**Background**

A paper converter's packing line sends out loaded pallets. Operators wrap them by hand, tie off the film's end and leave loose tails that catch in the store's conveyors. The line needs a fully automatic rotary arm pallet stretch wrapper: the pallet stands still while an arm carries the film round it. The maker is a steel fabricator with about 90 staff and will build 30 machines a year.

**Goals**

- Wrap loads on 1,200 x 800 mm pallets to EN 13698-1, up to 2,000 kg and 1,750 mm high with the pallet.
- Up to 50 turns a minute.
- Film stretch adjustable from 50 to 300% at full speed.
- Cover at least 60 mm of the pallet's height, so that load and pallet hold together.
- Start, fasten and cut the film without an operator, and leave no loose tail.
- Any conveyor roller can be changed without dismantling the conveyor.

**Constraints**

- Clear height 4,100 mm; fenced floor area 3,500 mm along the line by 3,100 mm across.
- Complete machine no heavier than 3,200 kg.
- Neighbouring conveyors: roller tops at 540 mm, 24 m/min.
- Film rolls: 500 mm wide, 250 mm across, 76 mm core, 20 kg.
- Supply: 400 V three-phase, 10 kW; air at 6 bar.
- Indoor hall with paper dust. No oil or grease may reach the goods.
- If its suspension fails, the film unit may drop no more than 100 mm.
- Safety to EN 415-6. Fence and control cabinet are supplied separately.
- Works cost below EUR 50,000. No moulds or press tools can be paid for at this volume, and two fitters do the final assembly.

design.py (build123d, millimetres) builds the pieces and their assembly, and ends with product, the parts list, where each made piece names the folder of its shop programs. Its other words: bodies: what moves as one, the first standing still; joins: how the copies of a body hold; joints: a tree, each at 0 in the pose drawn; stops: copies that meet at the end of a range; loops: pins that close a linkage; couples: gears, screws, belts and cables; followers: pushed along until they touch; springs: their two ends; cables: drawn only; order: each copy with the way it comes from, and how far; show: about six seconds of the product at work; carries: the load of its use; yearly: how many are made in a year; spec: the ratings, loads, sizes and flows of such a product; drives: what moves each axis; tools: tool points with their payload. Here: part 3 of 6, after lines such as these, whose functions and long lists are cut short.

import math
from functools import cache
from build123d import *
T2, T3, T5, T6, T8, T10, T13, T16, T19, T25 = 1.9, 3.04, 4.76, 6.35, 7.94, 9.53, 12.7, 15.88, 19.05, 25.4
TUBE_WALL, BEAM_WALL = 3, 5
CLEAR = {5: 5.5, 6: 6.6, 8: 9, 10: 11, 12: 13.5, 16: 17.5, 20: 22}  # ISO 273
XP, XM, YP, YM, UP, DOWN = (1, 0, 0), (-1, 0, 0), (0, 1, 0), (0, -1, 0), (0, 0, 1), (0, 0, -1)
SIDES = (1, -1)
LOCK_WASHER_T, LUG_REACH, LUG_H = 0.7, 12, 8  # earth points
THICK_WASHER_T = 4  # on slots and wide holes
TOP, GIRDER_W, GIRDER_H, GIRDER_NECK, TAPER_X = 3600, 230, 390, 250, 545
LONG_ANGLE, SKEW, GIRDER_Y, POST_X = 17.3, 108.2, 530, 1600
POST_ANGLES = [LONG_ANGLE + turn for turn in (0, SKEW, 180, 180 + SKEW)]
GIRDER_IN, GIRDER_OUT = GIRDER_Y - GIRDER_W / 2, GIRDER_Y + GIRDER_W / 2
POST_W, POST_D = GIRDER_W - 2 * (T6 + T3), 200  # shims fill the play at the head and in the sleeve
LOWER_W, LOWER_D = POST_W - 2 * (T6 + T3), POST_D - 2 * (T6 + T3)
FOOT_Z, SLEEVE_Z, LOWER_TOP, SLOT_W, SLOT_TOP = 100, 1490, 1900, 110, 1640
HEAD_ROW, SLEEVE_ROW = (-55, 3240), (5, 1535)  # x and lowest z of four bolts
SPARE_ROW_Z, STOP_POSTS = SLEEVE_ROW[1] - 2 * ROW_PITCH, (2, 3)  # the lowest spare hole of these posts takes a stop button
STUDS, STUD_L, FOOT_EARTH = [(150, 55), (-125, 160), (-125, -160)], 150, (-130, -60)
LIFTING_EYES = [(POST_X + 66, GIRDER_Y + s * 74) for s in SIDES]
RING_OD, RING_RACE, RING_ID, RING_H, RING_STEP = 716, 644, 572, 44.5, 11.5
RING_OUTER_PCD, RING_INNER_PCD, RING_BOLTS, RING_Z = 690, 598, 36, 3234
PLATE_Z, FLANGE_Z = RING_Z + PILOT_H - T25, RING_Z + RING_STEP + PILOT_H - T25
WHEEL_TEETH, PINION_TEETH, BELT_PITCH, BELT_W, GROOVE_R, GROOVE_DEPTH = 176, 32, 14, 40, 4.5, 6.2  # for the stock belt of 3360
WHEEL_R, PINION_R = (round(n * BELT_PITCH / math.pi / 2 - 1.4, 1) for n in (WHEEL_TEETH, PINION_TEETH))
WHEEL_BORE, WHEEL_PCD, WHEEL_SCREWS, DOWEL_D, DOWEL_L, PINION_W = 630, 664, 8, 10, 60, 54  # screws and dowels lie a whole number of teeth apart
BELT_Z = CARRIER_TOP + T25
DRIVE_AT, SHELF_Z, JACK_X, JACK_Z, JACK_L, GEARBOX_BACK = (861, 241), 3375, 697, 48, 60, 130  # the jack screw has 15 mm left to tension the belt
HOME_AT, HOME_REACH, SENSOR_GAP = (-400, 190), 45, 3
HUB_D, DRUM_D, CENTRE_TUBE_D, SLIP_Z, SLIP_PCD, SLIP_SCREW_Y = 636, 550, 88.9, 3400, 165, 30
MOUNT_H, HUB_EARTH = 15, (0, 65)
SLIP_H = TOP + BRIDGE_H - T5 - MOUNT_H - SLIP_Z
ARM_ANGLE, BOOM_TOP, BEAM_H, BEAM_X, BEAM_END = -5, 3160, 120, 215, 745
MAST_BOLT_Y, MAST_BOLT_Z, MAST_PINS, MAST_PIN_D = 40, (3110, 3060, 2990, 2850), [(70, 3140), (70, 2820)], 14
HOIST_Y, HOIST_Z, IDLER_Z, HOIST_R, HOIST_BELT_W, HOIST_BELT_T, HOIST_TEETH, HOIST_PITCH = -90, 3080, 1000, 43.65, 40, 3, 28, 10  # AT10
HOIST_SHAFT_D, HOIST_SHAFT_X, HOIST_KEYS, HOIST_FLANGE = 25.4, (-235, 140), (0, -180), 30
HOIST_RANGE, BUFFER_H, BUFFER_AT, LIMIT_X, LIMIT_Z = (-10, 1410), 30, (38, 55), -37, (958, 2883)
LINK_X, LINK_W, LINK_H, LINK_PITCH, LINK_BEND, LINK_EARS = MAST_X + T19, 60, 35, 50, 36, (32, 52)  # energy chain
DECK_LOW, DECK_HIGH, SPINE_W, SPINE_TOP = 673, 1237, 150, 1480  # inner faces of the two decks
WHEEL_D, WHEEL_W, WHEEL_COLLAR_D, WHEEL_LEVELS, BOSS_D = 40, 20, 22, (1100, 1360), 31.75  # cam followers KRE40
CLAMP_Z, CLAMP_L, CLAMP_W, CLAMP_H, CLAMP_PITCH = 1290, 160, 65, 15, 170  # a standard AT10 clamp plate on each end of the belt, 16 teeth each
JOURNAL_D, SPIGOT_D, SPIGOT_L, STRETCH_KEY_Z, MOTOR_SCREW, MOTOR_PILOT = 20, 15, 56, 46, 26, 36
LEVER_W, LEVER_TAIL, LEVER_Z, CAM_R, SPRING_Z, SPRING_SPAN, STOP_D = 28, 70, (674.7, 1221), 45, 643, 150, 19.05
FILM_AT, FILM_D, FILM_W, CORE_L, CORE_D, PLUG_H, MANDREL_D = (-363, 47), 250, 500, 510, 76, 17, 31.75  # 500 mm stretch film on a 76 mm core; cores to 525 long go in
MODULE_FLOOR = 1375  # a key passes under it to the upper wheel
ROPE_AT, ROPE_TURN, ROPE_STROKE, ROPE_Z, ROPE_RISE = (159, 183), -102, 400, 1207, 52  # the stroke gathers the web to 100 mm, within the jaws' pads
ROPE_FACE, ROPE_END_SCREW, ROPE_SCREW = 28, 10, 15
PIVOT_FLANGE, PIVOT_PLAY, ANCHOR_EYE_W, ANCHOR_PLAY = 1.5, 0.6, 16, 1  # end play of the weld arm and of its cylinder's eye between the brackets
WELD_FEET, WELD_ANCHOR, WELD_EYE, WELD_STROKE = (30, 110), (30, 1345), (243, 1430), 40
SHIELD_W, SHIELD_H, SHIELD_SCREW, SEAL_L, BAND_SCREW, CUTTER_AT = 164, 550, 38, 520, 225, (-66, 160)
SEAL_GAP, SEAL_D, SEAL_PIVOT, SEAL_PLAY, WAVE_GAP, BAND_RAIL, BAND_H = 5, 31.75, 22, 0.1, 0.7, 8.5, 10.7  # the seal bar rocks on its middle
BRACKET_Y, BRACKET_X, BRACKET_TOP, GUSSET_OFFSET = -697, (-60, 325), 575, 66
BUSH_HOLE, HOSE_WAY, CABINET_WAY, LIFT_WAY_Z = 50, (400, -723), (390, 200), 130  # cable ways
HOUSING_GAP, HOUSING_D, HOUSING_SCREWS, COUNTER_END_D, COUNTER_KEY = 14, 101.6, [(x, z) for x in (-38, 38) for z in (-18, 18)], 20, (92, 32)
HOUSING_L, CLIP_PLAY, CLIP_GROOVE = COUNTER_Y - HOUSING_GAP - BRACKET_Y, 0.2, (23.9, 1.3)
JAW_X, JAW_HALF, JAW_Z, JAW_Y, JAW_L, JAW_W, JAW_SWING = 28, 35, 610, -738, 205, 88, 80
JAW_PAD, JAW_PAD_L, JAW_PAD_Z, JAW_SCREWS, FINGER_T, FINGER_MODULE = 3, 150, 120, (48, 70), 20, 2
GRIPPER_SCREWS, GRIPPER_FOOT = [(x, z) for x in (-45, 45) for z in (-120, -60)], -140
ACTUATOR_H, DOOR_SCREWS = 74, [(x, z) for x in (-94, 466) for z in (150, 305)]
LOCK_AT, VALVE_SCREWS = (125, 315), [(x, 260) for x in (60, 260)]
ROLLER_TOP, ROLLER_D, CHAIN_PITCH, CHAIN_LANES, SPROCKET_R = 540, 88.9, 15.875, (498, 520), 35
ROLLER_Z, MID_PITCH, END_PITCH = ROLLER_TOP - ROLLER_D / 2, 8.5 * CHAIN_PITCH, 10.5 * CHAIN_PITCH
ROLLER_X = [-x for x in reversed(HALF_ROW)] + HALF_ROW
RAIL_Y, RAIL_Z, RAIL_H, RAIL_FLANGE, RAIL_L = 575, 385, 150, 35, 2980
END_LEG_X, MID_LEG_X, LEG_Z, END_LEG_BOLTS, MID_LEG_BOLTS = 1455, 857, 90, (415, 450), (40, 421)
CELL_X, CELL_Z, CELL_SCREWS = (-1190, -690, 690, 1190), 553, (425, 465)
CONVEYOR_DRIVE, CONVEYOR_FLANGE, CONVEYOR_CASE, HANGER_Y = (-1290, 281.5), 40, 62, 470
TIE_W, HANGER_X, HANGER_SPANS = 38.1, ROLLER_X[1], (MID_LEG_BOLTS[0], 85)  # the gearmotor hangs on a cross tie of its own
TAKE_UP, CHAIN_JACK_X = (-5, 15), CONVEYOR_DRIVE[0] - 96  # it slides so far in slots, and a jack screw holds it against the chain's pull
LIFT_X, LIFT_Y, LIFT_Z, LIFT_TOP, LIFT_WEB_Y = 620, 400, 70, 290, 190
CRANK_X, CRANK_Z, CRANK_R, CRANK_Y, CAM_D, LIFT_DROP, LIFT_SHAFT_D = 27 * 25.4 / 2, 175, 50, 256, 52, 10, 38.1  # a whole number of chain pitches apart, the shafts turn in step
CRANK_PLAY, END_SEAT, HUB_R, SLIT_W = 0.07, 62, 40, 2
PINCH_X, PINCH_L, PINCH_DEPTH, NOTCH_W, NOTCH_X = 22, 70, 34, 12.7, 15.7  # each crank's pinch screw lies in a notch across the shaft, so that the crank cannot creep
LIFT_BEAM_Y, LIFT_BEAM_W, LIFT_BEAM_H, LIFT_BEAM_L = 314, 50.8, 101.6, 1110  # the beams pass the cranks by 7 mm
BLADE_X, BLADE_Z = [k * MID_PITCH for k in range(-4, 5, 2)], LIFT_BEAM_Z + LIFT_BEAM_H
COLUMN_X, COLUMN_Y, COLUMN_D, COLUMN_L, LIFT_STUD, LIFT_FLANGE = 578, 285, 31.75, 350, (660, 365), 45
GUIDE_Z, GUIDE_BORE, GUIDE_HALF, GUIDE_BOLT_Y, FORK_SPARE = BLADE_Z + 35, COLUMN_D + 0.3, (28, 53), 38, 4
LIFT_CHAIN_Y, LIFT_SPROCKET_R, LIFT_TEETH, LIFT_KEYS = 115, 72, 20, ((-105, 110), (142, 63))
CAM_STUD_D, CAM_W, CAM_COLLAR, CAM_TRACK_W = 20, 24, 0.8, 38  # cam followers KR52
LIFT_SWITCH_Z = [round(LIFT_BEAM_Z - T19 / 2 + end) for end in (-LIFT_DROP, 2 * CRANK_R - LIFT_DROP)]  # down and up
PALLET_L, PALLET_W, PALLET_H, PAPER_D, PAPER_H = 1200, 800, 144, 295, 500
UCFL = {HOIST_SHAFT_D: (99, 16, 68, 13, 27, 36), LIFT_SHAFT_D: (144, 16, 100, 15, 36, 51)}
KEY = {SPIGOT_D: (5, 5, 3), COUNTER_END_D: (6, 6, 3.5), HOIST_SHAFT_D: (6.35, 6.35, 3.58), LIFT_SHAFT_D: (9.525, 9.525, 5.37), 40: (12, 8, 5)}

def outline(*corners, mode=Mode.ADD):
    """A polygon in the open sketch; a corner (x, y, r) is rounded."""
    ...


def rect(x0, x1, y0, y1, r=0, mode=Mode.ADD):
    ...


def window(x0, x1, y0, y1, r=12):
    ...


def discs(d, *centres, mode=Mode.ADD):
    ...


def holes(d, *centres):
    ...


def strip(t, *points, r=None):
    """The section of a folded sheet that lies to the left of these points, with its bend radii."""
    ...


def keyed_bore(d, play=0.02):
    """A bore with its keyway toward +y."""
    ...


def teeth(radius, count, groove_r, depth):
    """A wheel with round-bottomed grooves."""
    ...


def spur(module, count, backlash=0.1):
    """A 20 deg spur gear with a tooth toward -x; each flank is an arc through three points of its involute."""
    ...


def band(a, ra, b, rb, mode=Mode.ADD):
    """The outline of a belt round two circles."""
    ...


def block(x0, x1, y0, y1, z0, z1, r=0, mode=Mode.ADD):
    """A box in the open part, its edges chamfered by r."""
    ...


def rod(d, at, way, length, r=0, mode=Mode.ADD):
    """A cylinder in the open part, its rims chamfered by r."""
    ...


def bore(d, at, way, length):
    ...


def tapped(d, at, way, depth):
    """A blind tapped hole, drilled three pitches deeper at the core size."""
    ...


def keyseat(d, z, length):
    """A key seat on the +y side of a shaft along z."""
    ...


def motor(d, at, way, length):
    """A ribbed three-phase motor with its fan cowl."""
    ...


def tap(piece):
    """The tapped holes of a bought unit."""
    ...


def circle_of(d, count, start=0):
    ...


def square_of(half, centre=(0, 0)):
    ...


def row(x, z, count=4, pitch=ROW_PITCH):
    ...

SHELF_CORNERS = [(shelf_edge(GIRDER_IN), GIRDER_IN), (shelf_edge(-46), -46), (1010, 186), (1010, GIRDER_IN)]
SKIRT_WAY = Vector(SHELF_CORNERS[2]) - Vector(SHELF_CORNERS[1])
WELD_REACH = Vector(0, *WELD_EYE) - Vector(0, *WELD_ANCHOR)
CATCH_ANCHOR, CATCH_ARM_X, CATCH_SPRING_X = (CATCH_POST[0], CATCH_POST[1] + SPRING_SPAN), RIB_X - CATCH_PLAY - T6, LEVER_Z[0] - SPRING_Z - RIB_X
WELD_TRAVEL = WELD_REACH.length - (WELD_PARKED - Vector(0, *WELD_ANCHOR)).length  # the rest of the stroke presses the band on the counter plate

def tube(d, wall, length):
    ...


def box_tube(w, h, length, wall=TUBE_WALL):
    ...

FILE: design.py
def make_cross_tie():
    return box_tube(TIE_W, TIE_W, 2 * (RAIL_Y - T5 - T13), BEAM_WALL)


def tie_end(*spans):
    with BuildPart() as end:
        with BuildSketch():
            RectangleRounded(2 * spans[-1] + 32, 50, 6)
            holes(10, *[(s * x, 0) for s in SIDES for x in spans])
            holes(12.5, (0, 0))
        extrude(amount=T13)
    return end.part


def make_tie_end():
    return tie_end(MID_LEG_BOLTS[0])


def make_hanger_foot():
    """The end of the drive's cross tie that takes the chain's torque into the far rail."""
    return tie_end(*HANGER_SPANS)


def make_drive_hanger():
    """A flat plate beside the chain's lane; the cross tie lies in its notch and is welded to both its faces."""
    (x, z), tie_z, (slack, taut) = CONVEYOR_DRIVE, MID_LEG_BOLTS[1], TAKE_UP
    left, right, low, high = CHAIN_JACK_X - 10, x + CONVEYOR_CASE + taut, z - CONVEYOR_CASE, tie_z + TIE_W / 2
    with BuildPart() as hanger:
        with BuildSketch():
            outline((left, low, 15), (right, low, 15), (right, high, 10), (HANGER_X - 60, high, 10), (left, z + CONVEYOR_CASE, 30))
            window(HANGER_X - TIE_W / 2, HANGER_X + TIE_W / 2, tie_z - TIE_W / 2, high + TIE_W, 2 * BEAM_WALL)
            with Locations((x + (slack + taut) / 2, z)):
                SlotOverall(30 + taut - slack, 30, mode=Mode.SUBTRACT)
                with Locations(*square_of(CONVEYOR_FLANGE)):
                    SlotOverall(CLEAR[8] + taut - slack, CLEAR[8], mode=Mode.SUBTRACT)
        extrude(amount=T13)
    return hanger.part


def make_cell_bracket():
    with BuildPart() as bracket:
        with BuildSketch():
            outline((-22, 405, 8), (22, 405, 8), (45, 470, 15), (45, 505, 10), (18, 530, 10), (18, CELL_Z + 17, 15), (-18, CELL_Z + 17, 15), (-18, 530, 10), (-45, 505, 10), (-45, 470, 15))
            holes(CLEAR[6], *[(0, z) for z in CELL_SCREWS])
            holes(18, (0, CELL_Z))
        extrude(amount=T3)
    return bracket.part


# ---------------------------------------------------------------- pallet lift

def lift_side(shaft_ways):
    with BuildPart() as side:
        with BuildSketch(Plane.YZ):
            strip(T6, (45, LIFT_TOP), (0, LIFT_TOP), (0, LIFT_Z), (45, LIFT_Z))
        extrude(amount=LIFT_X - T13, both=True)
        with BuildSketch(Plane.XZ):
            if shaft_ways:
                discs(52, *[(s * CRANK_X, CRANK_Z) for s in SIDES])
                discs(18, *[(0, z) for z in LIFT_SWITCH_Z])
            else:
                discs(40, (140, 208), (400, 208))
                discs(24, (150, 115), (405, 115))
                rect(185, 370, 103, 133, 10)
        extrude(amount=-T6, mode=Mode.SUBTRACT)
    return side.part


def make_near_lift_side():
    return lift_side(False)


def make_far_lift_side():
    return lift_side(True)


def make_lift_end():
    with BuildPart() as end:
        with BuildSketch():
            rect(-LIFT_Y, LIFT_Y, LIFT_Z, LIFT_TOP, 14)
            holes(BUSH_HOLE, (0, LIFT_WAY_Z))
        extrude(amount=T13)
    return end.part


def make_lift_web():
    with BuildPart() as web:
        with BuildSketch():
            rect(T13 - LIFT_X, LIFT_X - T13, LIFT_Z, 238)
            for x in (-CRANK_X, CRANK_X):
                holes(52, (x, CRANK_Z))
                holes(12, *[(x + s * UCFL[LIFT_SHAFT_D][0] / 2, CRANK_Z) for s in SIDES])
            holes(CLEAR[12], *square_of(LIFT_FLANGE, (-CRANK_X, CRANK_Z)))
            window(-200, 200, 110, 200, 30)
        extrude(amount=T13)
    return web.part


def make_lift_foot():
    with BuildPart() as foot:
        with BuildSketch():
            outline((0, -35), (0, 35), (70, 35, 10), (70, -35, 10))
            holes(CLEAR[20], (LIFT_STUD[0] - LIFT_X, 0))
        extrude(amount=T13)
    return foot.part


def make_foot_gusset():
    with BuildPart() as gusset:
        with BuildSketch():
            outline((0, 0), (58, 0), (58, 12), (12, 85), (0, 85))
        extrude(amount=T6)
    return gusset.part


def make_floor_strip():
    with BuildPart() as plate:
        with BuildSketch():
            rect(-35, 185, -35, 35, 20)
            holes(20, (0, 0))
            holes(CLEAR[16], (150, 0))  # M16 floor anchor
        extrude(amount=T13)
    return plate.part


def make_column_foot():
    with BuildPart() as foot:
        with BuildSketch():
            reach = LIFT_X - T13 - COLUMN_X
            outline((reach, -35), (reach, 35), (-28, 35, 15), (-28, -35, 15))
            holes(CLEAR[16], (0, 0))
        extrude(amount=T13)
    return foot.part


def make_guide_column():
    with BuildPart() as column:
        rod(COLUMN_D, (0, 0, 0), UP, COLUMN_L)
        tapped(16, (0, 0, 0), UP, 30)
    return column.part


def make_guide_lug():
    """It stands 6 mm clear of the column all round."""
    reach, (x, y) = BLADE_X[-1] + T13 / 2 - COLUMN_X, GUIDE_HALF
    with BuildPart() as lug:
        with BuildSketch():
            outline((reach, -y), (x + 8, -y, 15), (x + 8, y, 15), (reach, y))
            holes(44, (0, 0))
            holes(8, *[(0, s * GUIDE_BOLT_Y) for s in SIDES])
        extrude(amount=T13)
    return lug.part


def guide_plate():
    """Its bolts have 2.7 mm of room each way; they are tightened once it has found its column."""
    x, y = GUIDE_HALF
    rect(-x, x, -y, y, 10)
    holes(CLEAR[12], *[(0, s * GUIDE_BOLT_Y) for s in SIDES])


def make_guide_bush():
    with BuildPart() as bush:
        with BuildSketch():
            guide_plate()
            holes(GUIDE_BORE, (0, 0))
        extrude(amount=T10)
    return bush.part


def guide_fork(width):
    with BuildPart() as fork:
        with BuildSketch():
            guide_plate()
            band((-FORK_SPARE, 0), width / 2, (GUIDE_HALF[0], 0), width / 2, Mode.SUBTRACT)
        extrude(amount=T10)
    return fork.part


def make_guide_fork():
    return guide_fork(GUIDE_BORE)


def make_crank_shaft():
    with BuildPart() as shaft:
        half = CRANK_Y + T25
        rod(LIFT_SHAFT_D, (0, 0, -half), UP, 2 * half)
        for z, length in (*LIFT_KEYS, (half, END_SEAT), (-half, END_SEAT)):
            keyseat(LIFT_SHAFT_D, z, length)
        for z in (half - T25 / 2, T25 / 2 - half):
            block(NOTCH_X, LIFT_SHAFT_D, -LIFT_SHAFT_D, LIFT_SHAFT_D, z - NOTCH_W / 2, z + NOTCH_W / 2, mode=Mode.SUBTRACT)
    return shaft.part

def crank_blank():
    """The keyway points away from the cam roller."""
    tip = CRANK_R + 24
    with BuildPart() as blank:
        with BuildSketch():
            band((0, 0), HUB_R, (0, -CRANK_R), 24)
            outline((0, HUB_R), (0, -tip), (HUB_R, -tip, 24), (HUB_R, HUB_R, 6))
            keyed_bore(LIFT_SHAFT_D, CRANK_PLAY)
            holes(CAM_STUD_D, (0, -CRANK_R))
        extrude(amount=T25)
    return blank.part


def make_crank():
    """A screw draws the slit hub shut on the shaft; a set screw keeps the key in."""
    with BuildPart() as crank:
        add(crank_blank())
        block(0, HUB_R, -SLIT_W / 2, SLIT_W / 2, 0, T25, mode=Mode.SUBTRACT)
        bore(CLEAR[12], (PINCH_X, HUB_R, T25 / 2), YM, HUB_R)
        tapped(12, (PINCH_X, 0, T25 / 2), YM, PINCH_DEPTH)
        bore(8, (0, HUB_R, T25 / 2), YM, 20)
    return crank.part


def make_cam_track():
    with BuildPart() as track:
        with BuildSketch():
            RectangleRounded(2 * CRANK_R + 50, CAM_TRACK_W, 4)
        extrude(amount=T10)
    return track.part


def make_lift_beam():
    return box_tube(LIFT_BEAM_W, LIFT_BEAM_H, LIFT_BEAM_L, BEAM_WALL)


def make_lift_flag():
    """Welded under the far beam; it faces one switch when the lift is down, and the other when it is up."""
    with BuildPart() as flag:
        block(-19.05, 19.05, LIFT_BEAM_Y - 10, LIFT_Y - HOME_REACH - SENSOR_GAP, -T19, 0)
    return flag.part


def make_lift_blade():
    high, foot = ROLLER_TOP - BLADE_Z, LIFT_BEAM_Y + 30
    half = [(185, 0), (foot, 0), (foot, 110, 20), (390, 200, 20), (390, high, 8)]
    with BuildPart() as blade:
        with BuildSketch():
            outline(*half, *[(-c[0], *c[1:]) for c in reversed(half)], (-185, 140, 70), (185, 140, 70))
            holes(70, (-270, 175), (270, 175))
        extrude(amount=T13)
    return blade.part


# ---------------------------------------------------------------- bought units

def make_slewing_outer_ring():
    with BuildPart() as ring:
        with BuildSketch():
            Circle(RING_OD / 2)
            holes(RING_RACE + 0.1, (0, 0))
        extrude(amount=RING_H)
        tap("Slewing outer ring")
    return ring.part


def make_slewing_inner_ring():
    with BuildPart() as ring:
        with BuildSketch(Plane.XY.offset(RING_STEP)):
            Circle(RING_RACE / 2)
            holes(RING_ID, (0, 0))
            holes(14, *circle_of(RING_INNER_PCD, RING_BOLTS, ARM_ANGLE - LONG_ANGLE))
        extrude(amount=RING_H)
    return ring.part


def make_arm_gearmotor():
    with BuildPart() as case:
        block(-GEARBOX_BACK, 150, -105, 105, 0, 30, 5)
        block(-GEARBOX_BACK, 150, -92, 92, 20, 170, 14)
        block(-GEARBOX_BACK, 150, -105, 105, 160, 188, 5)
        for x in (-118, -20, 90):
            block(x - 8, x + 8, -103, 103, 25, 165)
        rod(130, (0, 0, 185), UP, 14, 4)
        rod(80, (85, 0, 185), UP, 10, 3)
        rod(10, (-115, -20, 185), UP, 110)  # breather
        rod(22, (-115, -20, 285), UP, 16, 3)
        rod(9, (-115, -20, 293), XP, 36, 1)  # its spout
        rod(150, (145, 0, 90), XP, 60)
        rod(178, (185, 0, 90), XP, 18, 3)
        motor(194, (203, 0, 90), XP, 512)
        block(245, 425, -158, -70, 8, 172, 22)  # terminal box
        bore(40.1, (0, 0, 0), UP, 60)
        tap("Arm gearmotor")
    return case.part


def make_arm_gearmotor_shaft():
    shoulder = BELT_Z + PINION_W / 2 - SHELF_Z
    with BuildPart() as shaft:
        rod(40, (0, 0, 60), DOWN, 59 - shoulder + PINION_W)
        rod(52, (0, 0, -0.1), DOWN, -0.1 - shoulder)
        block(-6, 6, 15, 23, shoulder - 48, shoulder - 4)  # key
        tap("Arm gearmotor shaft")
    return shaft.part


def make_arm_pinion():
    with BuildPart() as pinion:
        with BuildSketch():
            teeth(PINION_R, PINION_TEETH, GROOVE_R, GROOVE_DEPTH)
            keyed_bore(40)
        extrude(amount=PINION_W / 2 - 3, both=True)
        for z in (PINION_W / 2 - 3, -PINION_W / 2):
            add(hollow_shaft(2 * PINION_R + 14, 40, z, z + 3))
    return pinion.part


def make_end_washer():
    return tube(50, 18.25, 4)


def loop(a, ra, b, rb, thick, width):
    """A belt or chain round two wheels, its middle plane at z = 0; teeth and links are left off"""
    with BuildPart() as belt:
        with BuildSketch():
            band(a, ra + thick, b, rb + thick)
            band(a, ra, b, rb, Mode.SUBTRACT)
        extrude(amount=width / 2, both=True)
    return belt.part


def make_arm_belt():
    return loop((0, 0), WHEEL_R, DRIVE_AT, PINION_R, 4, BELT_W)


def make_slip_ring_housing():
    with BuildPart() as housing:
        rod(130, (0, 0, 24), UP, TOP - SLIP_Z - 30, 5)
        rod(84, (0, 0, 24), UP, SLIP_H - 24, 3)
        block(-40, 40, 55, 95, 60, 160, 4)  # plugs and air port
        bore(60.1, (0, 0, 24), UP, 190)
        tap("Slip ring housing")
    return housing.part


def make_slip_ring_rotor():
    with BuildPart() as rotor:
        with BuildSketch():
            Circle(SLIP_PCD / 2 + 14)
            holes(CLEAR[8], *circle_of(SLIP_PCD, 4, 60))
        extrude(amount=10)
        rod(75, (0, 0, 10), UP, 13.9)
        rod(60, (0, 0, 10), UP, 200)
    return rotor.part


def sensor(shank, body):
    """An M18 x 1 sensor with its lock nut and M12 plug; the nut bears at z = 0."""
    with BuildPart() as piece:
        with BuildSketch():
            RegularPolygon(12, 6, major_radius=False)
        extrude(amount=4)
        rod(18, (0, 0, -shank), UP, shank + body)
        rod(12, (0, 0, body), UP, 10, 1)
    return piece.part


def make_rubber_mount():
    """Lets the slip ring's housing follow its rotor."""
    with BuildPart() as mount:
        rod(20, (0, 0, 0), UP, MOUNT_H)
        rod(8, (0, 0, 0), DOWN, 12)
        tap("Rubber mount")
    return mount.part


def make_cable_bush():
    with BuildPart() as bush:
        rod(BUSH_HOLE + 0.2, (0, 0, 0), DOWN, 14)
        rod(BUSH_HOLE + 8, (0, 0, 0), UP, 3)
        bore(BUSH_HOLE - 6, (0, 0, 3), DOWN, 17)
    return bush.part


def make_lock_washer():
    return tube(11, 2.3, LOCK_WASHER_T)


def make_thick_washer():
    return tube(21, 6.3, THICK_WASHER_T)


def make_earth_lug():
    """A flag terminal; the lead is crimped in from above."""
    with BuildPart() as lug:
        with BuildSketch():
            band((0, 0), 6, (LUG_REACH, 0), 4)
            holes(6.4, (0, 0))
        extrude(amount=1)
        rod(7, (LUG_REACH, 0, 0), UP, LUG_H)
    return lug.part


def make_spring_pin():
    return tube(MAST_PIN_D + 0.05, 3, 28)


def make_home_switch():
    return sensor(HOME_REACH, 25)


def make_proximity_switch():
    return sensor(9, 40)


def make_deck_sensor():
    return sensor(T19, 25)


def make_photocell():
    return sensor(22, 20)


def make_reflector():
    with BuildPart() as reflector:
        block(-35, 35, -7, 7, 0, 14, 1)
        tap("Reflector")
    return reflector.part


def make_hoist_gearmotor():
    """The output axis is z; the motor points along +x, below the axis."""
    with BuildPart() as case:
        rod(104, (0, 0, 0), UP, 26)
        block(-64, 70, -100, 64, 22, 140, 12)
        rod(96, (0, 0, 138), UP, 8, 2)
        rod(70, (-70, -48, 82), XP, 20, 3)
        rod(116, (66, -48, 82), XP, 18, 2)
        motor(128, (84, -48, 82), XP, 270)
        block(120, 215, -90, -6, 135, 182, 8)  # terminal box
        bore(40.1, (0, 0, 0), UP, 146)
        bore(96.2, (0, 0, 59.9), UP, 40.2)
        tap("Hoist gearmotor")
    return case.part


def hollow_shaft(outer, d, z0, z1):
    with BuildPart() as shaft:
        with BuildSketch(Plane.XY.offset(z0)):
            Circle(outer / 2)
            keyed_bore(d)
        extrude(amount=z1 - z0)
    return shaft.part


def output_shaft(outer, d, z0, z1, wheel, w0, w1):
    """A gearmotor's hollow shaft with the blank of its last wheel."""
    with BuildPart() as shaft:
        add(hollow_shaft(outer, d, z0, z1))
        add(hollow_shaft(wheel, d, w0, w1))
    return shaft.part


def make_hoist_gearmotor_shaft():
    return output_shaft(40, HOIST_SHAFT_D, 4, 144, 96, 60, 100)


def make_hoist_pulley():
    with BuildPart() as pulley:
        with BuildSketch():
            teeth(HOIST_R, HOIST_TEETH, 2.6, 2.6)
            keyed_bore(HOIST_SHAFT_D)
        extrude(amount=21, both=True)
        for z in (21, -23):
            add(hollow_shaft(94, HOIST_SHAFT_D, z, z + 2))
        add(hollow_shaft(44, HOIST_SHAFT_D, 23, 39))
        tap("Hoist pulley")
    return pulley.part


def make_hoist_belt():  # an open length with a clamp on each end; drawn endless and without teeth
    return loop((0, 0), HOIST_R, (0, IDLER_Z - HOIST_Z), HOIST_R, HOIST_BELT_T, HOIST_BELT_W)


def flange_bearing(d):
    pitch, bolt, high, flange, depth, _ = UCFL[d]
    with BuildPart() as housing:
        with BuildSketch():
            for s in SIDES:
                band((0, 0), high / 2, (s * pitch / 2, 0), 15.5)
            holes(bolt, (-pitch / 2, 0), (pitch / 2, 0))
        extrude(amount=flange)
        rod(high - 2, (0, 0, 1), UP, depth - 1, 3)
        bore(round(1.47 * d) + 0.6, (0, 0, 0), UP, depth)
    return housing.part


def bearing_insert(d, piece):
    with BuildPart() as ring:
        rod(round(1.47 * d) + 0.5, (0, 0, 2), UP, UCFL[d][5] - 2)
        bore(d + 0.02, (0, 0, 0), UP, 60)
        tap(piece)
    return ring.part


def make_hoist_bearing():
    return flange_bearing(HOIST_SHAFT_D)


def make_hoist_bearing_ring():
    return bearing_insert(HOIST_SHAFT_D, "Hoist bearing ring")


def make_lift_bearing():
    return flange_bearing(LIFT_SHAFT_D)


def make_lift_bearing_ring():
    return bearing_insert(LIFT_SHAFT_D, "Lift bearing ring")


def make_6005_outer_ring():
    return tube(47, 7.45, 12)


def make_6005_inner_ring():
    return tube(32, 3.5, 12)


def make_circlip():  # its lugs are left off
    with BuildPart() as clip:
        add(tube(30, (30 - CLIP_GROOVE[0]) / 2, 1.2))
        block(0, 15, -1.5, 1.5, 0, 1.2, mode=Mode.SUBTRACT)
    return clip.part


def make_6004_outer_ring():
    return tube(42, 7.45, 12)


def make_6004_inner_ring():
    return tube(27, 3.5, 12)


def make_6001_outer_ring():
    return tube(28, 5.4, 8)


def make_6001_inner_ring():
    return tube(17.1, 2.55, 8)


def make_buffer():
    with BuildPart() as buffer:
        rod(30, (0, 0, 0), UP, BUFFER_H, 2)
        rod(8, (0, 0, 0), DOWN, 10)
    return buffer.part


def roller_stud(d, shank, width):
    with BuildPart() as stud:
        rod(d, (0, 0, 0), DOWN, shank)
        rod(1.5 * d, (0, 0, 0), UP, CAM_COLLAR)
        rod(22, (0, 0, CAM_COLLAR), UP, width)
        rod(28, (0, 0, CAM_COLLAR + width), DOWN, 2)  # the head keeps the roller on
        hexagon(8, CAM_COLLAR + width, -8, Mode.SUBTRACT)
    return stud.part


def stud_roller(d, width):
    with BuildPart() as roller:
        rod(d, (0, 0, CAM_COLLAR + 0.1), UP, width - 0.1, 1)
        bore(22.1, (0, 0, 0), UP, CAM_COLLAR + width)
        bore(28.4, (0, 0, CAM_COLLAR + width), DOWN, 2.1)
    return roller.part


def make_guide_wheel_stud():  # its collar is 1 mm eccentric, and is drawn concentric
    with BuildPart() as stud:
        add(roller_stud(18, 36.5, WHEEL_W))
        rod(WHEEL_COLLAR_D - 0.03, (0, 0, 0), DOWN, 16)
    return stud.part


def make_guide_wheel_nut():
    with BuildPart() as nut:
        hexagon(27, 0, 9)
        tap("Guide wheel nut")
    return nut.part


def make_guide_wheel():
    return stud_roller(WHEEL_D, WHEEL_W)


def make_cam_roller_stud():
    return roller_stud(CAM_STUD_D, 41, CAM_W)


def make_cam_roller():
    return stud_roller(CAM_D, CAM_W)


def make_belt_clamp():
    with BuildPart() as clamp:
        block(-CLAMP_W / 2, CLAMP_W / 2, -CLAMP_L / 2, CLAMP_L / 2, 0, CLAMP_H)
        block(-HOIST_BELT_W / 2 - 0.2, HOIST_BELT_W / 2 + 0.2, -CLAMP_L / 2, CLAMP_L / 2, 0, HOIST_BELT_T, mode=Mode.SUBTRACT)
        tap("Belt clamp")
    return clamp.part


def chain_link(inset, length):
    """Two side plates and two cross bars. The link runs along x from its first pin, whose axis is z."""
    half = LINK_W / 2 - inset
    with BuildPart() as link:
        for z in (-half, half - 3.9):
            with BuildSketch(Plane.XY.offset(z)):
                band((0, 0), LINK_H / 2, (length, 0), LINK_H / 2)
            extrude(amount=3.9)
        for y in (-LINK_H / 2, LINK_H / 2 - 4):
            block(LINK_PITCH / 2 - 6, LINK_PITCH / 2 + 6, y, y + 4, -half, half)
    return link.part


def link_pins(*spots):
    for x in spots:
        for s in SIDES:
            rod(11.9, (x, 0, s * (LINK_W / 2 - 4)), (0, 0, s), 3)


def make_outer_link():
    with BuildPart() as link:
        add(chain_link(0, LINK_PITCH))
        for x in (0, LINK_PITCH):
            bore(12, (x, 0, -LINK_W / 2), UP, LINK_W)
    return link.part


def make_inner_link():
    with BuildPart() as link:
        add(chain_link(4, LINK_PITCH))
        link_pins(0, LINK_PITCH)
    return link.part


def chain_bracket(ear):
    with BuildPart() as bracket:
        add(chain_link(4, 14))
        link_pins(0)
        block(20, LINK_EARS[1] + 10, -LINK_H / 2, LINK_H / 2, -LINK_W / 2, ear - LINK_W / 2)
    return bracket.part


def make_fixed_bracket():
    with BuildPart() as bracket:
        add(chain_bracket(4.1))
        for x in LINK_EARS:
            bore(CLEAR[6], (x, 0, -LINK_W / 2), UP, 4.1)
            bore(12.5, (x, 0, 4.1 - LINK_W / 2), UP, LINK_W)
    return bracket.part


def make_moving_bracket():
    with BuildPart() as bracket:
        add(chain_bracket(8))
        tap("Moving bracket")
    return bracket.part


def make_carriage_module():
    with BuildPart() as module:
        block(-228, -112, 0, 105, MODULE_FLOOR - SPINE_TOP, 25, 4)
        for z in (-85, -55, -25, 5):
            rod(20, (-226, 50, z), XM, 9, 1)
        tap("Carriage module")
    return module.part


def make_upright_gearmotor():
    with BuildPart() as case:
        block(-40, 40, -40, 40, 0, 16, 3)
        rod(MOTOR_PILOT - 0.03, (0, 0, 0), DOWN, 3)
        rod(62, (0, 0, 14), UP, 50)
        block(-52, 52, -52, 52, 60, 140, 10)
        motor(104, (0, 0, 140), UP, 125)
        block(-25, 85, -10, 48, 248, 300, 6)  # plug box
        bore(32.1, (0, 0, -3), UP, 93)
        bore(42.2, (0, 0, 69.9), UP, 18.2)
        tap("Upright gearmotor")
    return case.part


def make_angle_gearmotor():
    with BuildPart() as case:
        block(-40, 40, -40, 40, 0, 16, 3)
        rod(MOTOR_PILOT - 0.03, (0, 0, 0), DOWN, 3)
        rod(52, (0, 0, 14), UP, 92)
        block(-48, 48, -46, 30, 100, 204, 14)
        rod(70, (0, -50, 152), YP, 10, 3)
        motor(104, (0, 28, 152), YP, 135)
        block(-28, 28, 45, 100, 195, 228, 5)  # plug box
        bore(32.1, (0, 0, -3), UP, 93)
        bore(42.2, (0, 0, 69.9), UP, 18.2)
        tap("Angle gearmotor")
    return case.part


def make_upright_gearmotor_shaft():
    return output_shaft(32, SPIGOT_D, 2, 88, 42, 70, 88)


def make_angle_gearmotor_shaft():
    return output_shaft(32, SPIGOT_D, 2, 88, 42, 70, 88)


def spring_post(shank, reach):
    """An M10 post with a groove for a spring's hook, so far from its shoulder."""
    with BuildPart() as post:
        rod(10, (0, 0, 0), DOWN, shank)
        rod(13, (0, 0, 0), UP, reach - 11)
        rod(8, (0, 0, 0), UP, reach + 14)
        rod(10, (0, 0, 0), UP, reach - 3.3)
        rod(10, (0, 0, reach + 3.3), UP, 10.7)
        rod(13, (0, 0, reach + 11), UP, 3)
        hexagon(5, reach + 14, -5, Mode.SUBTRACT)
    return post.part


def make_spring_post():
    return spring_post(14, DECK_LOW - T16 - SPRING_Z)


def make_lever_post():
    return spring_post(9, LEVER_Z[0] - SPRING_Z)


def make_catch_post():
    return spring_post(6, CATCH_ARM_X - CATCH_SPRING_X)


def make_film_roll():
    with BuildPart() as roll:
        rod(CORE_D + 16, (0, 0, 0), UP, CORE_L)
        rod(FILM_D, (0, 0, (CORE_L - FILM_W) / 2), UP, FILM_W, 3)
        bore(CORE_D, (0, 0, 0), UP, CORE_L)
    return roll.part


def make_star_knob():
    with BuildPart() as knob:
        rod(10, (0, 0, 0), DOWN, 18)
        rod(44, (0, 0, 0), UP, 5)
        rod(20, (0, 0, 5), UP, 10)
        with BuildSketch(Plane.XY.offset(15)):
            teeth(25, 7, 8, 4)
        extrude(amount=12)
    return knob.part


def make_roping_cylinder():
    """Rodless: it stands between the decks, and its slot faces +x."""
    length, travel = DECK_HIGH - DECK_LOW, ROPE_STROKE + 76
    with BuildPart() as barrel:
        block(-15, 15, -15, 15, 0, length, 2)
        for z in (0, length - 30):
            block(-17, 17, -17, 17, z, z + 30, 1)
        bore(18.1, (0, 0, (length - travel) / 2), UP, travel)
        block(0, 15, -2.6, 2.6, (length - travel) / 2, (length + travel) / 2, mode=Mode.SUBTRACT)
        tap("Roping cylinder")
    return barrel.part


def make_roping_slide():
    with BuildPart() as slide:
        rod(18, (0, 0, -38), UP, 76)
        block(0, 16, -2.5, 2.5, -30, 30)
        block(15.1, ROPE_FACE, -15, 15, -38, 38, 1)
        tap("Roping slide")
    return slide.part


def make_weld_cylinder():
    """Bore 40: the rear eye's axis is x, the rod runs along z."""
    with BuildPart() as barrel:
        block(-ANCHOR_EYE_W / 2, ANCHOR_EYE_W / 2, -13, 13, -13, 22, 2)
        rod(44, (0, 0, 18), UP, 117)
        for z in (18, 113):
            rod(47, (0, 0, z), UP, 22, 1)
        rod(30, (0, 0, 135), UP, 12)
        bore(12.1, (-ANCHOR_EYE_W / 2, 0, 0), XP, ANCHOR_EYE_W)
        bore(40.1, (0, 0, 50), UP, WELD_STROKE + 12)
        bore(16.1, (0, 0, 100), UP, 47)
    return barrel.part


def make_weld_cylinder_rod():
    """With its clevis, whose pin axis is x."""
    eye, back = WELD_REACH.length, 53 + WELD_TRAVEL
    with BuildPart() as piston:
        rod(40, (0, 0, back), UP, 12)
        rod(16, (0, 0, back), UP, eye - 36 - back)
        block(-12, 12, -12, 12, eye - 38, eye + 14, 1)
        block(-T10 / 2 - 0.4, T10 / 2 + 0.4, -12, 12, eye - 24, eye + 14, mode=Mode.SUBTRACT)
        bore(11.92, (-12, 0, eye), XP, 24)
    return piston.part


def make_clevis_pin():
    with BuildPart() as pin:
        rod(11.95, (0, 0, -12), UP, 24)
        rod(16, (0, 0, 12), UP, 2)
    return pin.part


def make_weld_band():
    with BuildPart() as seal:
        block(-8, 8, -SEAL_L / 2, SEAL_L / 2, 0, BAND_RAIL)
        block(-3, 3, 6 - SEAL_L / 2, SEAL_L / 2 - 6, BAND_RAIL, BAND_H)
        tap("Weld band")
    return seal.part


def make_hot_wire_cutter():
    with BuildPart() as cutter:
        for s in SIDES:
            y = s * CUTTER_AT[1]
            block(-42, 10, y - 32, y + 32, 0, 22, 2)
            block(-42, -24, *sorted((y - s * 55, y + s * 98)), 0, 22, 2)
            rod(6, (-33, s * 253, 20), UP, 24)
        rod(1.5, (-33, -253, 41), YP, 506)
        tap("Hot wire cutter")
    return cutter.part


def make_rack_actuator():
    """Two pistons of 63 bore turn a hollow pinion, whose axis is z."""
    with BuildPart() as case:
        block(-60, 60, -ACTUATOR_H / 2, ACTUATOR_H / 2, -84, 0, 5)
        rod(ACTUATOR_H - 4, (-115, 0, -42), XP, 230)
        for s in SIDES:
            block(*sorted((s * 105, s * 130)), -ACTUATOR_H / 2, ACTUATOR_H / 2, -79, -5, 6)
            rod(14, (s * 128, 0, -42), (s, 0, 0), 14, 2)  # end stop screw
        bore(34.1, (0, 0, 0), DOWN, 76)
        bore(40.2, (0, 0, -29.9), DOWN, 24.2)
        tap("Rack actuator")
    return case.part


def make_rack_actuator_shaft():
    return output_shaft(34, COUNTER_END_D, -75.9, -0.5, 40, -54, -30)


def make_gripper_body():
    """Its back lies at z = 0, and the fingers' pivots on the x axis. A piston of 50 bore works the rack; the fingers' gears mesh."""
    half, face = 2 * JAW_HALF + 2, BRACKET_Y - T10 - JAW_Y
    with BuildPart() as body:
        with BuildSketch():
            outline((-half, GRIPPER_FOOT, 6), (half, GRIPPER_FOOT, 6), (half, 20, 30), (-half, 20, 30))
        extrude(amount=60)
        block(-half, half, -JAW_HALF - FINGER_MODULE - 0.5, 20, face - FINGER_T - 0.1, face + 0.1, mode=Mode.SUBTRACT)
        for s in SIDES:
            bore(16.1, (s * JAW_HALF, 0, 2), UP, 58)
        tap("Gripper body")
    return body.part


def gripper_finger(name):
    with BuildPart() as finger:
        with BuildSketch():
            spur(FINGER_MODULE, 2 * JAW_HALF // FINGER_MODULE)
            rect(-14, 14, 0, JAW_SCREWS[1] + 12, 4)
        extrude(amount=-FINGER_T)
        rod(16, (0, 0, -FINGER_T - 9), UP, FINGER_T + 36)
        tap(name)
    return finger.part


def make_right_finger():
    return gripper_finger("Right finger")


def make_left_finger():
    return gripper_finger("Left finger")


def make_valve_terminal():
    (x0, z), (x1, _) = VALVE_SCREWS
    with BuildPart() as terminal:
        block(x0 - 15, x1 + 15, -22, 0, z - 45, z + 45, 2)
        for k in range(4):
            block(x0 + 10 + 46 * k, x0 + 50 + 46 * k, -46, -20, z - 38, z + 30, 2)
        tap("Valve terminal")
    return terminal.part


def make_door_lock():
    with BuildPart() as lock:
        rod(30, (0, 0, 0), UP, 5, 1.5)
        rod(19, (0, 0, 0), DOWN, 8)
        block(-3, 3, -10, 10, 4, 12, 1)
    return lock.part


def make_door_lock_nut():
    with BuildPart() as nut:
        hexagon(24, 0, 4)
        tap("Door lock nut")
    return nut.part


def make_roller_axle():
    with BuildPart() as axle:
        rod(20, (0, 0, T5 - RAIL_Y), UP, 2 * (RAIL_Y - T5))
        tap("Roller axle")
    return axle.part


def make_conveyor_roller():
    start, end = RAIL_FLANGE + 5 - RAIL_Y, CHAIN_LANES[0] - 18
    with BuildPart() as roller:
        rod(ROLLER_D, (0, 0, start), UP, end - start, 2)
        rod(50, (0, 0, end), UP, CHAIN_LANES[1] + 10 - end)
        for z in CHAIN_LANES:
            with BuildSketch(Plane.XY.offset(z)):
                teeth(SPROCKET_R, 15, 5.1, 5)
            extrude(amount=4.5, both=True)
        bore(ROLLER_D - 5.8, (0, 0, start + 30), UP, end - start - 60)
        bore(20.1, (0, 0, -RAIL_Y), UP, 2 * RAIL_Y)
    return roller.part


def make_short_chain():
    return loop((0, 0), SPROCKET_R, (MID_PITCH, 0), SPROCKET_R, 8, 16)


def make_long_chain():
    return loop((0, 0), SPROCKET_R, (END_PITCH, 0), SPROCKET_R, 8, 16)


def make_drive_chain():
    return loop((0, 0), SPROCKET_R, (CONVEYOR_DRIVE[0] - ROLLER_X[0], CONVEYOR_DRIVE[1] - ROLLER_Z), SPROCKET_R, 8, 16)


def make_conveyor_gearmotor():
    with BuildPart() as case:
        block(-58, 58, -58, 58, -18, 0, 4)
        block(-CONVEYOR_CASE, CONVEYOR_CASE, -CONVEYOR_CASE, CONVEYOR_CASE, -130, -14, 14)
        motor(144, (0, 0, -130), DOWN, 270)
        block(60, 108, -45, 45, -260, -165, 8)  # terminal box
        bore(20.1, (0, 0, 0), DOWN, 50)
        tap("Conveyor gearmotor")
    return case.part


def make_conveyor_gearmotor_shaft():
    end = CHAIN_LANES[1] - HANGER_Y + 5
    with BuildPart() as shaft:
        rod(20, (0, 0, -50), UP, 50 + end)
        block(-3, 3, -12.5, -6, end - 30, end - 2)  # key
    return shaft.part


def make_drive_sprocket():
    with BuildPart() as sprocket:
        with BuildSketch():
            teeth(SPROCKET_R, 15, 5.1, 5)
        extrude(amount=4.5, both=True)
        rod(44, (0, 0, 0), DOWN, 26)
        bore(20.02, (0, 0, 5), DOWN, 32)
        block(-3, 3, -12.8, 0, -26, 5, mode=Mode.SUBTRACT)
        tap("Drive sprocket")
    return sprocket.part


def make_levelling_foot():
    with BuildPart() as foot:
        with BuildSketch(Plane.XZ):
            outline((0, 0), (55, 0), (55, 7), (20, 20), (13, 35), (10, 35), (10, 150), (0, 150))
        revolve(axis=Axis.Z)
    return foot.part


def make_air_service_unit():
    """Filter, regulator and gauge, G3/8; z = 0 is the floor, y = 0 the rail's web."""
    with BuildPart() as unit:
        block(-18, 18, -4, 0, CELL_SCREWS[0] - 14, 560)
        block(-34, 34, -72, -2, 490, 565, 6)
        rod(48, (0, -44, 492), DOWN, 12)
        rod(44, (38, -46, 500), DOWN, 200, 8)
        block(10, 62, -70, -22, 480, 545, 5)
        rod(40, (0, -40, 563), UP, 42, 5)
        rod(42, (0, -70, 528), YM, 16, 2)
        for z in CELL_SCREWS:
            bore(CLEAR[6], (0, 0, z), YM, 4)
    return unit.part


def make_connection_box():
    with BuildPart() as box:
        block(-160, 160, 0, 100, -165, 30, 4)
        for x in (-120, -60, 0):
            block(x - 22, x + 22, 98, 128, -140, -50, 3)  # sockets for the cabinet's cables
        tap("Connection box")
    return box.part


def make_stop_button():
    with BuildPart() as button:
        rod(16, (0, 0, 0), DOWN, 16)
        rod(14, (0, 0, -16), DOWN, 20)  # contact block
        rod(30, (0, 0, 0), UP, 16)
        rod(40, (0, 0, 16), UP, 14, 4)
    return button.part


def make_lift_gearmotor():
    """The output axis is z; the motor points along +x."""
    with BuildPart() as case:
        rod(160, (0, 0, 0), UP, 28)
        block(-100, 125, -120, 100, 24, 166, 18)
        motor(158, (125, -15, 92), XP, 350)
        block(180, 290, -132, -80, 45, 140, 8)  # terminal box
        bore(60.1, (0, 0, 0), UP, 166)
        bore(170.2, (0, 0, 69.9), UP, 50.2)
        tap("Lift gearmotor")
    return case.part


def make_lift_gearmotor_shaft():
    return output_shaft(60, LIFT_SHAFT_D, 3, 165, 170, 70, 120)


def make_lift_sprocket():
    with BuildPart() as sprocket:
        with BuildSketch():
            teeth(LIFT_SPROCKET_R, LIFT_TEETH, 8, 8)
            keyed_bore(LIFT_SHAFT_D)
        extrude(amount=8, both=True)
        add(hollow_shaft(70, LIFT_SHAFT_D, 8, 62))
        tap("Lift sprocket")
    return sprocket.part


def make_lift_chain():
    return loop((-CRANK_X, 0), LIFT_SPROCKET_R, (CRANK_X, 0), LIFT_SPROCKET_R, 14, 26)


def make_pallet():
    with BuildPart() as pallet:
        for y, w in ((-350, 100), (0, 145), (350, 100)):
            block(-PALLET_L / 2, PALLET_L / 2, y - w / 2, y + w / 2, 0, 22)
            for x in (-527.5, 0, 527.5):
                block(x - 72.5, x + 72.5, y - w / 2, y + w / 2, 22, 100)
        for x in (-527.5, 0, 527.5):
            block(x - 72.5, x + 72.5, -PALLET_W / 2, PALLET_W / 2, 100, 122)
        for y, w in ((-327.5, 145), (-164, 100), (0, 145), (164, 100), (327.5, 145)):
            block(-PALLET_L / 2, PALLET_L / 2, y - w / 2, y + w / 2, 122, PALLET_H)
    return pallet.part


def make_paper_rolls():
    with BuildPart() as stack:
        for k in range(3):
            rod(PAPER_D, (0, 0, k * PAPER_H), UP, PAPER_H, 4)
        bore(76, (0, 0, 0), UP, 3 * PAPER_H)
    return stack.part


# ---------------------------------------------------------------- standard fasteners

HEX = {6: (10, 4, 5.2), 8: (13, 5.3, 6.8), 10: (16, 6.4, 8.4), 12: (18, 7.5, 10.8), 16: (24, 10, 14.8), 20: (30, 12.5, 18)}  # across flats, head, nut
SOCKET = {5: (8.5, 4), 6: (10, 5), 8: (13, 6), 10: (16, 8), 12: (18, 10), 16: (24, 14)}  # head, key
BUTTON = {5: (9.5, 2.75, 3), 6: (10.5, 3.3, 4), 8: (14, 4.4, 5)}  # head, height, key
WASHER = {5: (5.3, 10, 1), 8: (8.4, 16, 1.6), 12: (13, 24, 2.5), 16: (17, 30, 3), 20: (21, 37, 3)}


def hexagon(flats, z, height, mode=Mode.ADD):
    with BuildSketch(Plane.XY.offset(z)) as section:
        RegularPolygon(flats / 2, 6, major_radius=False)
    extrude(section.sketch, amount=height, mode=mode)


@cache
def make_bolt(d, length):
    with BuildPart() as bolt:
        hexagon(HEX[d][0], 0, HEX[d][1])
        rod(d, (0, 0, 0), DOWN, length)
    return bolt.part


@cache
def make_screw(d, length):
    with BuildPart() as screw:
        rod(SOCKET[d][0], (0, 0, 0), UP, d)
        hexagon(SOCKET[d][1], d, -0.55 * d, Mode.SUBTRACT)
        rod(d, (0, 0, 0), DOWN, length)
    return screw.part


@cache
def make_button_screw(d, length):
    head, high, key = BUTTON[d]
    with BuildPart() as screw:
        Cone(head / 2, 0.7 * key, high, align=(Align.CENTER, Align.CENTER, Align.MIN))
        hexagon(key, high, -0.6 * high, Mode.SUBTRACT)
        rod(d, (0, 0, 0), DOWN, length)
    return screw.part


@cache
def make_sunk_screw(d, length):
    with BuildPart() as screw:
        Cone(d / 2, 1.12 * d, 0.62 * d, align=(Align.CENTER, Align.CENTER, Align.MAX))
        rod(d, (0, 0, 0), DOWN, length)
        hexagon(BUTTON[d][2], 0, -0.4 * d, Mode.SUBTRACT)
    return screw.part


@cache
def make_set_screw(d, length):
    with BuildPart() as screw:
        rod(d, (0, 0, 0), DOWN, length, 0.6)
        hexagon(d / 2, 0, -0.4 * length, Mode.SUBTRACT)
    return screw.part


@cache
def make_stud(d, length):
    with BuildPart() as stud:
        rod(d, (0, 0, 0), DOWN, length, 0.6)
    return stud.part


@cache
def make_nut(d):
    with BuildPart() as nut:
        hexagon(HEX[d][0], 0, HEX[d][2])
        bore(d, (0, 0, 0), UP, HEX[d][2])
    return nut.part


def make_thin_nut(d):
    with BuildPart() as nut:
        hexagon(HEX[d][0], 0, d / 2)
        bore(d, (0, 0, 0), UP, d / 2)
    return nut.part


def make_wave_washer():
    return tube(24, 5.5, 0.5)


def make_dowel():
    with BuildPart() as dowel:
        rod(DOWEL_D, (0, 0, 0), UP, DOWEL_L, 1)
    return dowel.part


@cache
def make_lock_nut(d):
    with BuildPart() as nut:
        add(make_nut(d))
        add(tube(HEX[d][0] - 1, (HEX[d][0] - 1 - d) / 2, 0.3 * d).moved(Pos(0, 0, HEX[d][2])))
    return nut.part


@cache
def make_washer(d):
    inner, outer, thick = WASHER[d]
    return tube(outer, (outer - inner) / 2, thick)


@cache
def make_key(d, length):
    """A round-ended key for a shaft along z, on its +y side."""
    w, h, sunk = KEY[d]
    with BuildPart() as key:
        with BuildSketch(Plane((0, d / 2 - sunk, 0), UP, YP)):
            SlotOverall(length, w)
        extrude(amount=h)
    return key.part


def make_crank_key():
    w, h, sunk = KEY[LIFT_SHAFT_D]
    with BuildPart() as key:
        block(-w / 2, w / 2, LIFT_SHAFT_D / 2 - sunk, LIFT_SHAFT_D / 2 - sunk + h, -12.5, 12.5)
    return key.part


def make_pivot_bush():
    with BuildPart() as bush:
        rod(18.05, (0, 0, 0), DOWN, 8)
        rod(24, (0, 0, 0), UP, PIVOT_FLANGE)
        bore(16.04, (0, 0, PIVOT_FLANGE), DOWN, 10)
    return bush.part

# ---------------------------------------------------------------- where each copy goes, and in which order

# Every screw on the arm, the carriage and the swinging parts is set with thread locker; it is not listed as a join
places, bodies, joins, joints = {}, {"frame": []}, [], []
FASTENER = {"Bolt": "ISO4017", "Screw": "ISO4762", "Button screw": "ISO7380", "Sunk screw": "ISO10642", "Set screw": "ISO4026", "Stud": "ROD", "Nut": "ISO4032", "Lock nut": "ISO7040",
            "Thin nut": "ISO4035", "Washer": "ISO7089", "Wave washer": "DIN137"}


def aim(at, way, x_dir=None):
    return Plane(origin=at, x_dir=x_dir, z_dir=way).location


def xz(y, x=0, z=0):
    """Stands a flat piece upright along x, its thickness toward -y."""
    return aim((x, y, z), YM, XP)


def yz(x, y=0, z=0):
    """Stands a flat piece upright along y, its thickness toward +x."""
    return aim((x, y, z), XP, YP)


def join(how, copies, others):
    joins.extend([a, b, how] for a in copies for b in others)


class Kit:
    """Pieces that go together on one bench, in order. at: where the bench's origin lies in the machine."""

    def __init__(self, name, at=Location(), body="frame", steps=None):
        self.name, self.at, self.body, self.steps = name, at, body, [] if steps is None else steps

    def kit(self, name, at=Location(), body=None):
        """A group that is built aside."""
        return Kit(name, self.at * at, body or self.body)

    def seen(self, at=Location(), body=None):
        """The same bench, measured from another origin or for another body."""
        return Kit(self.name, self.at * at, body or self.body, self.steps)

    def point(self, p):
        return [round(v, 4) for v in (self.at * Pos(p)).position]

    def way(self, w):
        return [round(b - a, 6) for a, b in zip(self.at.position, (self.at * Pos(w)).position)]

    def copy(self, piece, spot, body=None):
        places.setdefault(piece, []).append(self.at * spot)
        name = f"{piece}-{len(places[piece])}"
        bodies.setdefault(body or self.body, []).append(name)
        return name

    def step(self, names, way, travel=200):
        """way: where it comes from, a list of moves outward, or how a band is laid in place."""
        how = {"in_place": way} if isinstance(way, str) else {"path": [self.way(w) for w in way]} if isinstance(way, list) else {"from": self.way(Vector(way).normalized()), "travel": travel}
        self.steps.append({"put": names, **(how if self.steps else {})})
        return names

    def put(self, piece, *spots, way=UP, travel=200, **joined):
        names = self.step([self.copy(piece, spot) for spot in spots or [Location()]], way, travel)
        for how, others in joined.items():
            join(how, names, others)
        return names

    def unit(self, fixed, moving, body, spot, way=UP, turned=None):
        """A bought unit's two parts; the second moves with another body."""
        return self.step([self.copy(fixed, spot), self.copy(moving, turned or spot, body)], way)

    def screws(self, size, way, *heads, travel=None):
        length = float(size.partition("x")[2] or 12)
        return self.put(size, *[aim(head, way) for head in heads], way=way, travel=travel or length + 3)

    def bolts(self, size, way, *seats, travel=None):
        """Screws on washers."""
        d = int(size.partition(" M")[2].partition("x")[0])
        self.screws(f"Washer M{d}", way, *seats, travel=travel)
        self.screws(size, way, *[Vector(seat) + Vector(way) * WASHER[d][2] for seat in seats], travel=travel)

    def earth(self, size, way, seat):
        """An earth screw with its lug and lock washer; the lug points along x."""
        self.screws("Lock washer", way, seat)
        self.put("Earth lug", aim(Vector(seat) + Vector(way) * LOCK_WASHER_T, way, XP), way=way, travel=15)
        self.screws(size, way, Vector(seat) + Vector(way) * (LOCK_WASHER_T + 1))

    def fit(self, kit, way=UP, travel=200):
        self.step([f"@{kit.name}"], way, travel)
        self.steps.insert(-1, {"group": kit.name, "steps": kit.steps})

    def joint(self, name, at, axis, kind="hinge", on=None, **more):
        joints.append({"name": name, "type": kind, "on": on or self.body, "moves": name, "at": self.point(at), "axis": self.way(axis), **more})
        return name


def level(points, z):
    return [(x, y, z) for x, y in points]


def wall(points, y):
    return [(x, y, z) for x, z in points]


def set_post(site, k):
    """A floor plate with three levelling studs, the lower post, and the sleeve that is bolted on it."""
    site.put("Floor plate")
    site.screws(f"Stud M20x{STUD_L}", UP, *level(STUDS, STUD_L))
    site.screws("Nut M20", UP, *level(STUDS, FOOT_Z - T13 - HEX[20][2]))
    lower = site.kit(f"lower post {k}")
    back = lower.put("Lower post back")
    lower.put("Nut bar", xz(LOWER_W / 2 - T6, *SLEEVE_ROW), xz(T6 + T19 - LOWER_W / 2, *SLEEVE_ROW), way=XM, weld=back)
    front = lower.put("Lower post front", way=XM, weld=back)
    lower.put("Post foot", Pos(0, 0, FOOT_Z - T13), way=DOWN, weld=back + front)
    site.fit(lower)
    site.screws("Nut M20", UP, *level(STUDS, FOOT_Z))
    upper = site.kit(f"upper post {k}")
    front = upper.put("Upper post front")
    upper.put("Nut bar", xz(POST_W / 2 - T6, *HEAD_ROW), xz(T6 + T19 - POST_W / 2, *HEAD_ROW), way=XP, weld=front)
    upper.put("Upper post back", way=XP, weld=front)
    site.fit(upper)
    site.put("Post shim", xz(LOWER_W / 2 + T3, *SLEEVE_ROW), xz(-LOWER_W / 2, *SLEEVE_ROW), way=DOWN, travel=400)
    if k in STOP_POSTS:
        site.put("Stop button", aim((LOWER_D / 2, 0, SPARE_ROW_Z), XP), way=XP, travel=50)
        site.screws("Thin nut M16x1", XM, (LOWER_D / 2 - T6, 0, SPARE_ROW_Z), travel=35)
    if k == 1:
        site.earth("Bolt M6x12", UP, (*FOOT_EARTH, FOOT_Z))
    for s in SIDES:
        site.screws("Bolt M16x35", (0, s, 0), *wall(row(*SLEEVE_ROW), s * POST_W / 2))


def set_portal(site):
    posts = [site.seen(Rot(0, 0, a) * Pos(POST_X, GIRDER_Y)) for a in POST_ANGLES]
    for k, post in enumerate(posts, 1):
        set_post(post, k)
    top, girders = site.kit("top frame", Rot(0, 0, LONG_ANGLE)), []
    plate = top.put("Bearing plate", Pos(0, 0, PLATE_Z))
    for k, (a, kind) in enumerate(zip(POST_ANGLES, ("Long", "Short") * 2), 1):
        girder = site.kit(f"girder {k}", Rot(0, 0, a) * Pos(0, 0, TOP))
        lid = girder.put(f"{kind} girder top", Pos(0, 0, -T6))
        outer = girder.put(f"{kind} outer web", xz(GIRDER_OUT), way=YP, weld=lid)
        inner = girder.put(f"{kind} inner web", xz(GIRDER_IN + T6), way=YM, weld=lid)
        girder.put(f"{kind} girder bottom", way=DOWN, weld=outer + inner)
        if kind == "Short":
            girder.put("Lifting pad", *[Pos(at) for at in LIFTING_EYES], weld=lid)
        top.fit(girder)
        join("weld", inner, plate)
        girders.append((inner, outer, lid))
    for (inner, outer, lid), (next_inner, _, _) in zip(girders, girders[1:] + girders[:1]):
        join("weld", inner + outer + lid, next_inner)
    shelf = top.put("Motor shelf", Pos(0, 0, SHELF_Z - T13), weld=girders[0][0] + girders[3][1])
    along = SKIRT_WAY.normalized()
    top.put("Belt skirt", aim((*SHELF_CORNERS[1], SHELF_Z - T13), along.cross(Vector(UP)), along) * Pos(0, 0, -T6), way=DOWN, weld=shelf)
    top.put("Jack lug", yz(JACK_X, DRIVE_AT[1], SHELF_Z), weld=shelf)
    site.fit(top)
    for post in posts:
        post.put("Post shim", xz(POST_W / 2 + T3, *HEAD_ROW), xz(-POST_W / 2, *HEAD_ROW), way=[(0, 0, -400), (400, 0, 0)])
        for s in SIDES:
            post.screws("Bolt M16x35", (0, s, 0), *wall(row(*HEAD_ROW), s * GIRDER_W / 2))
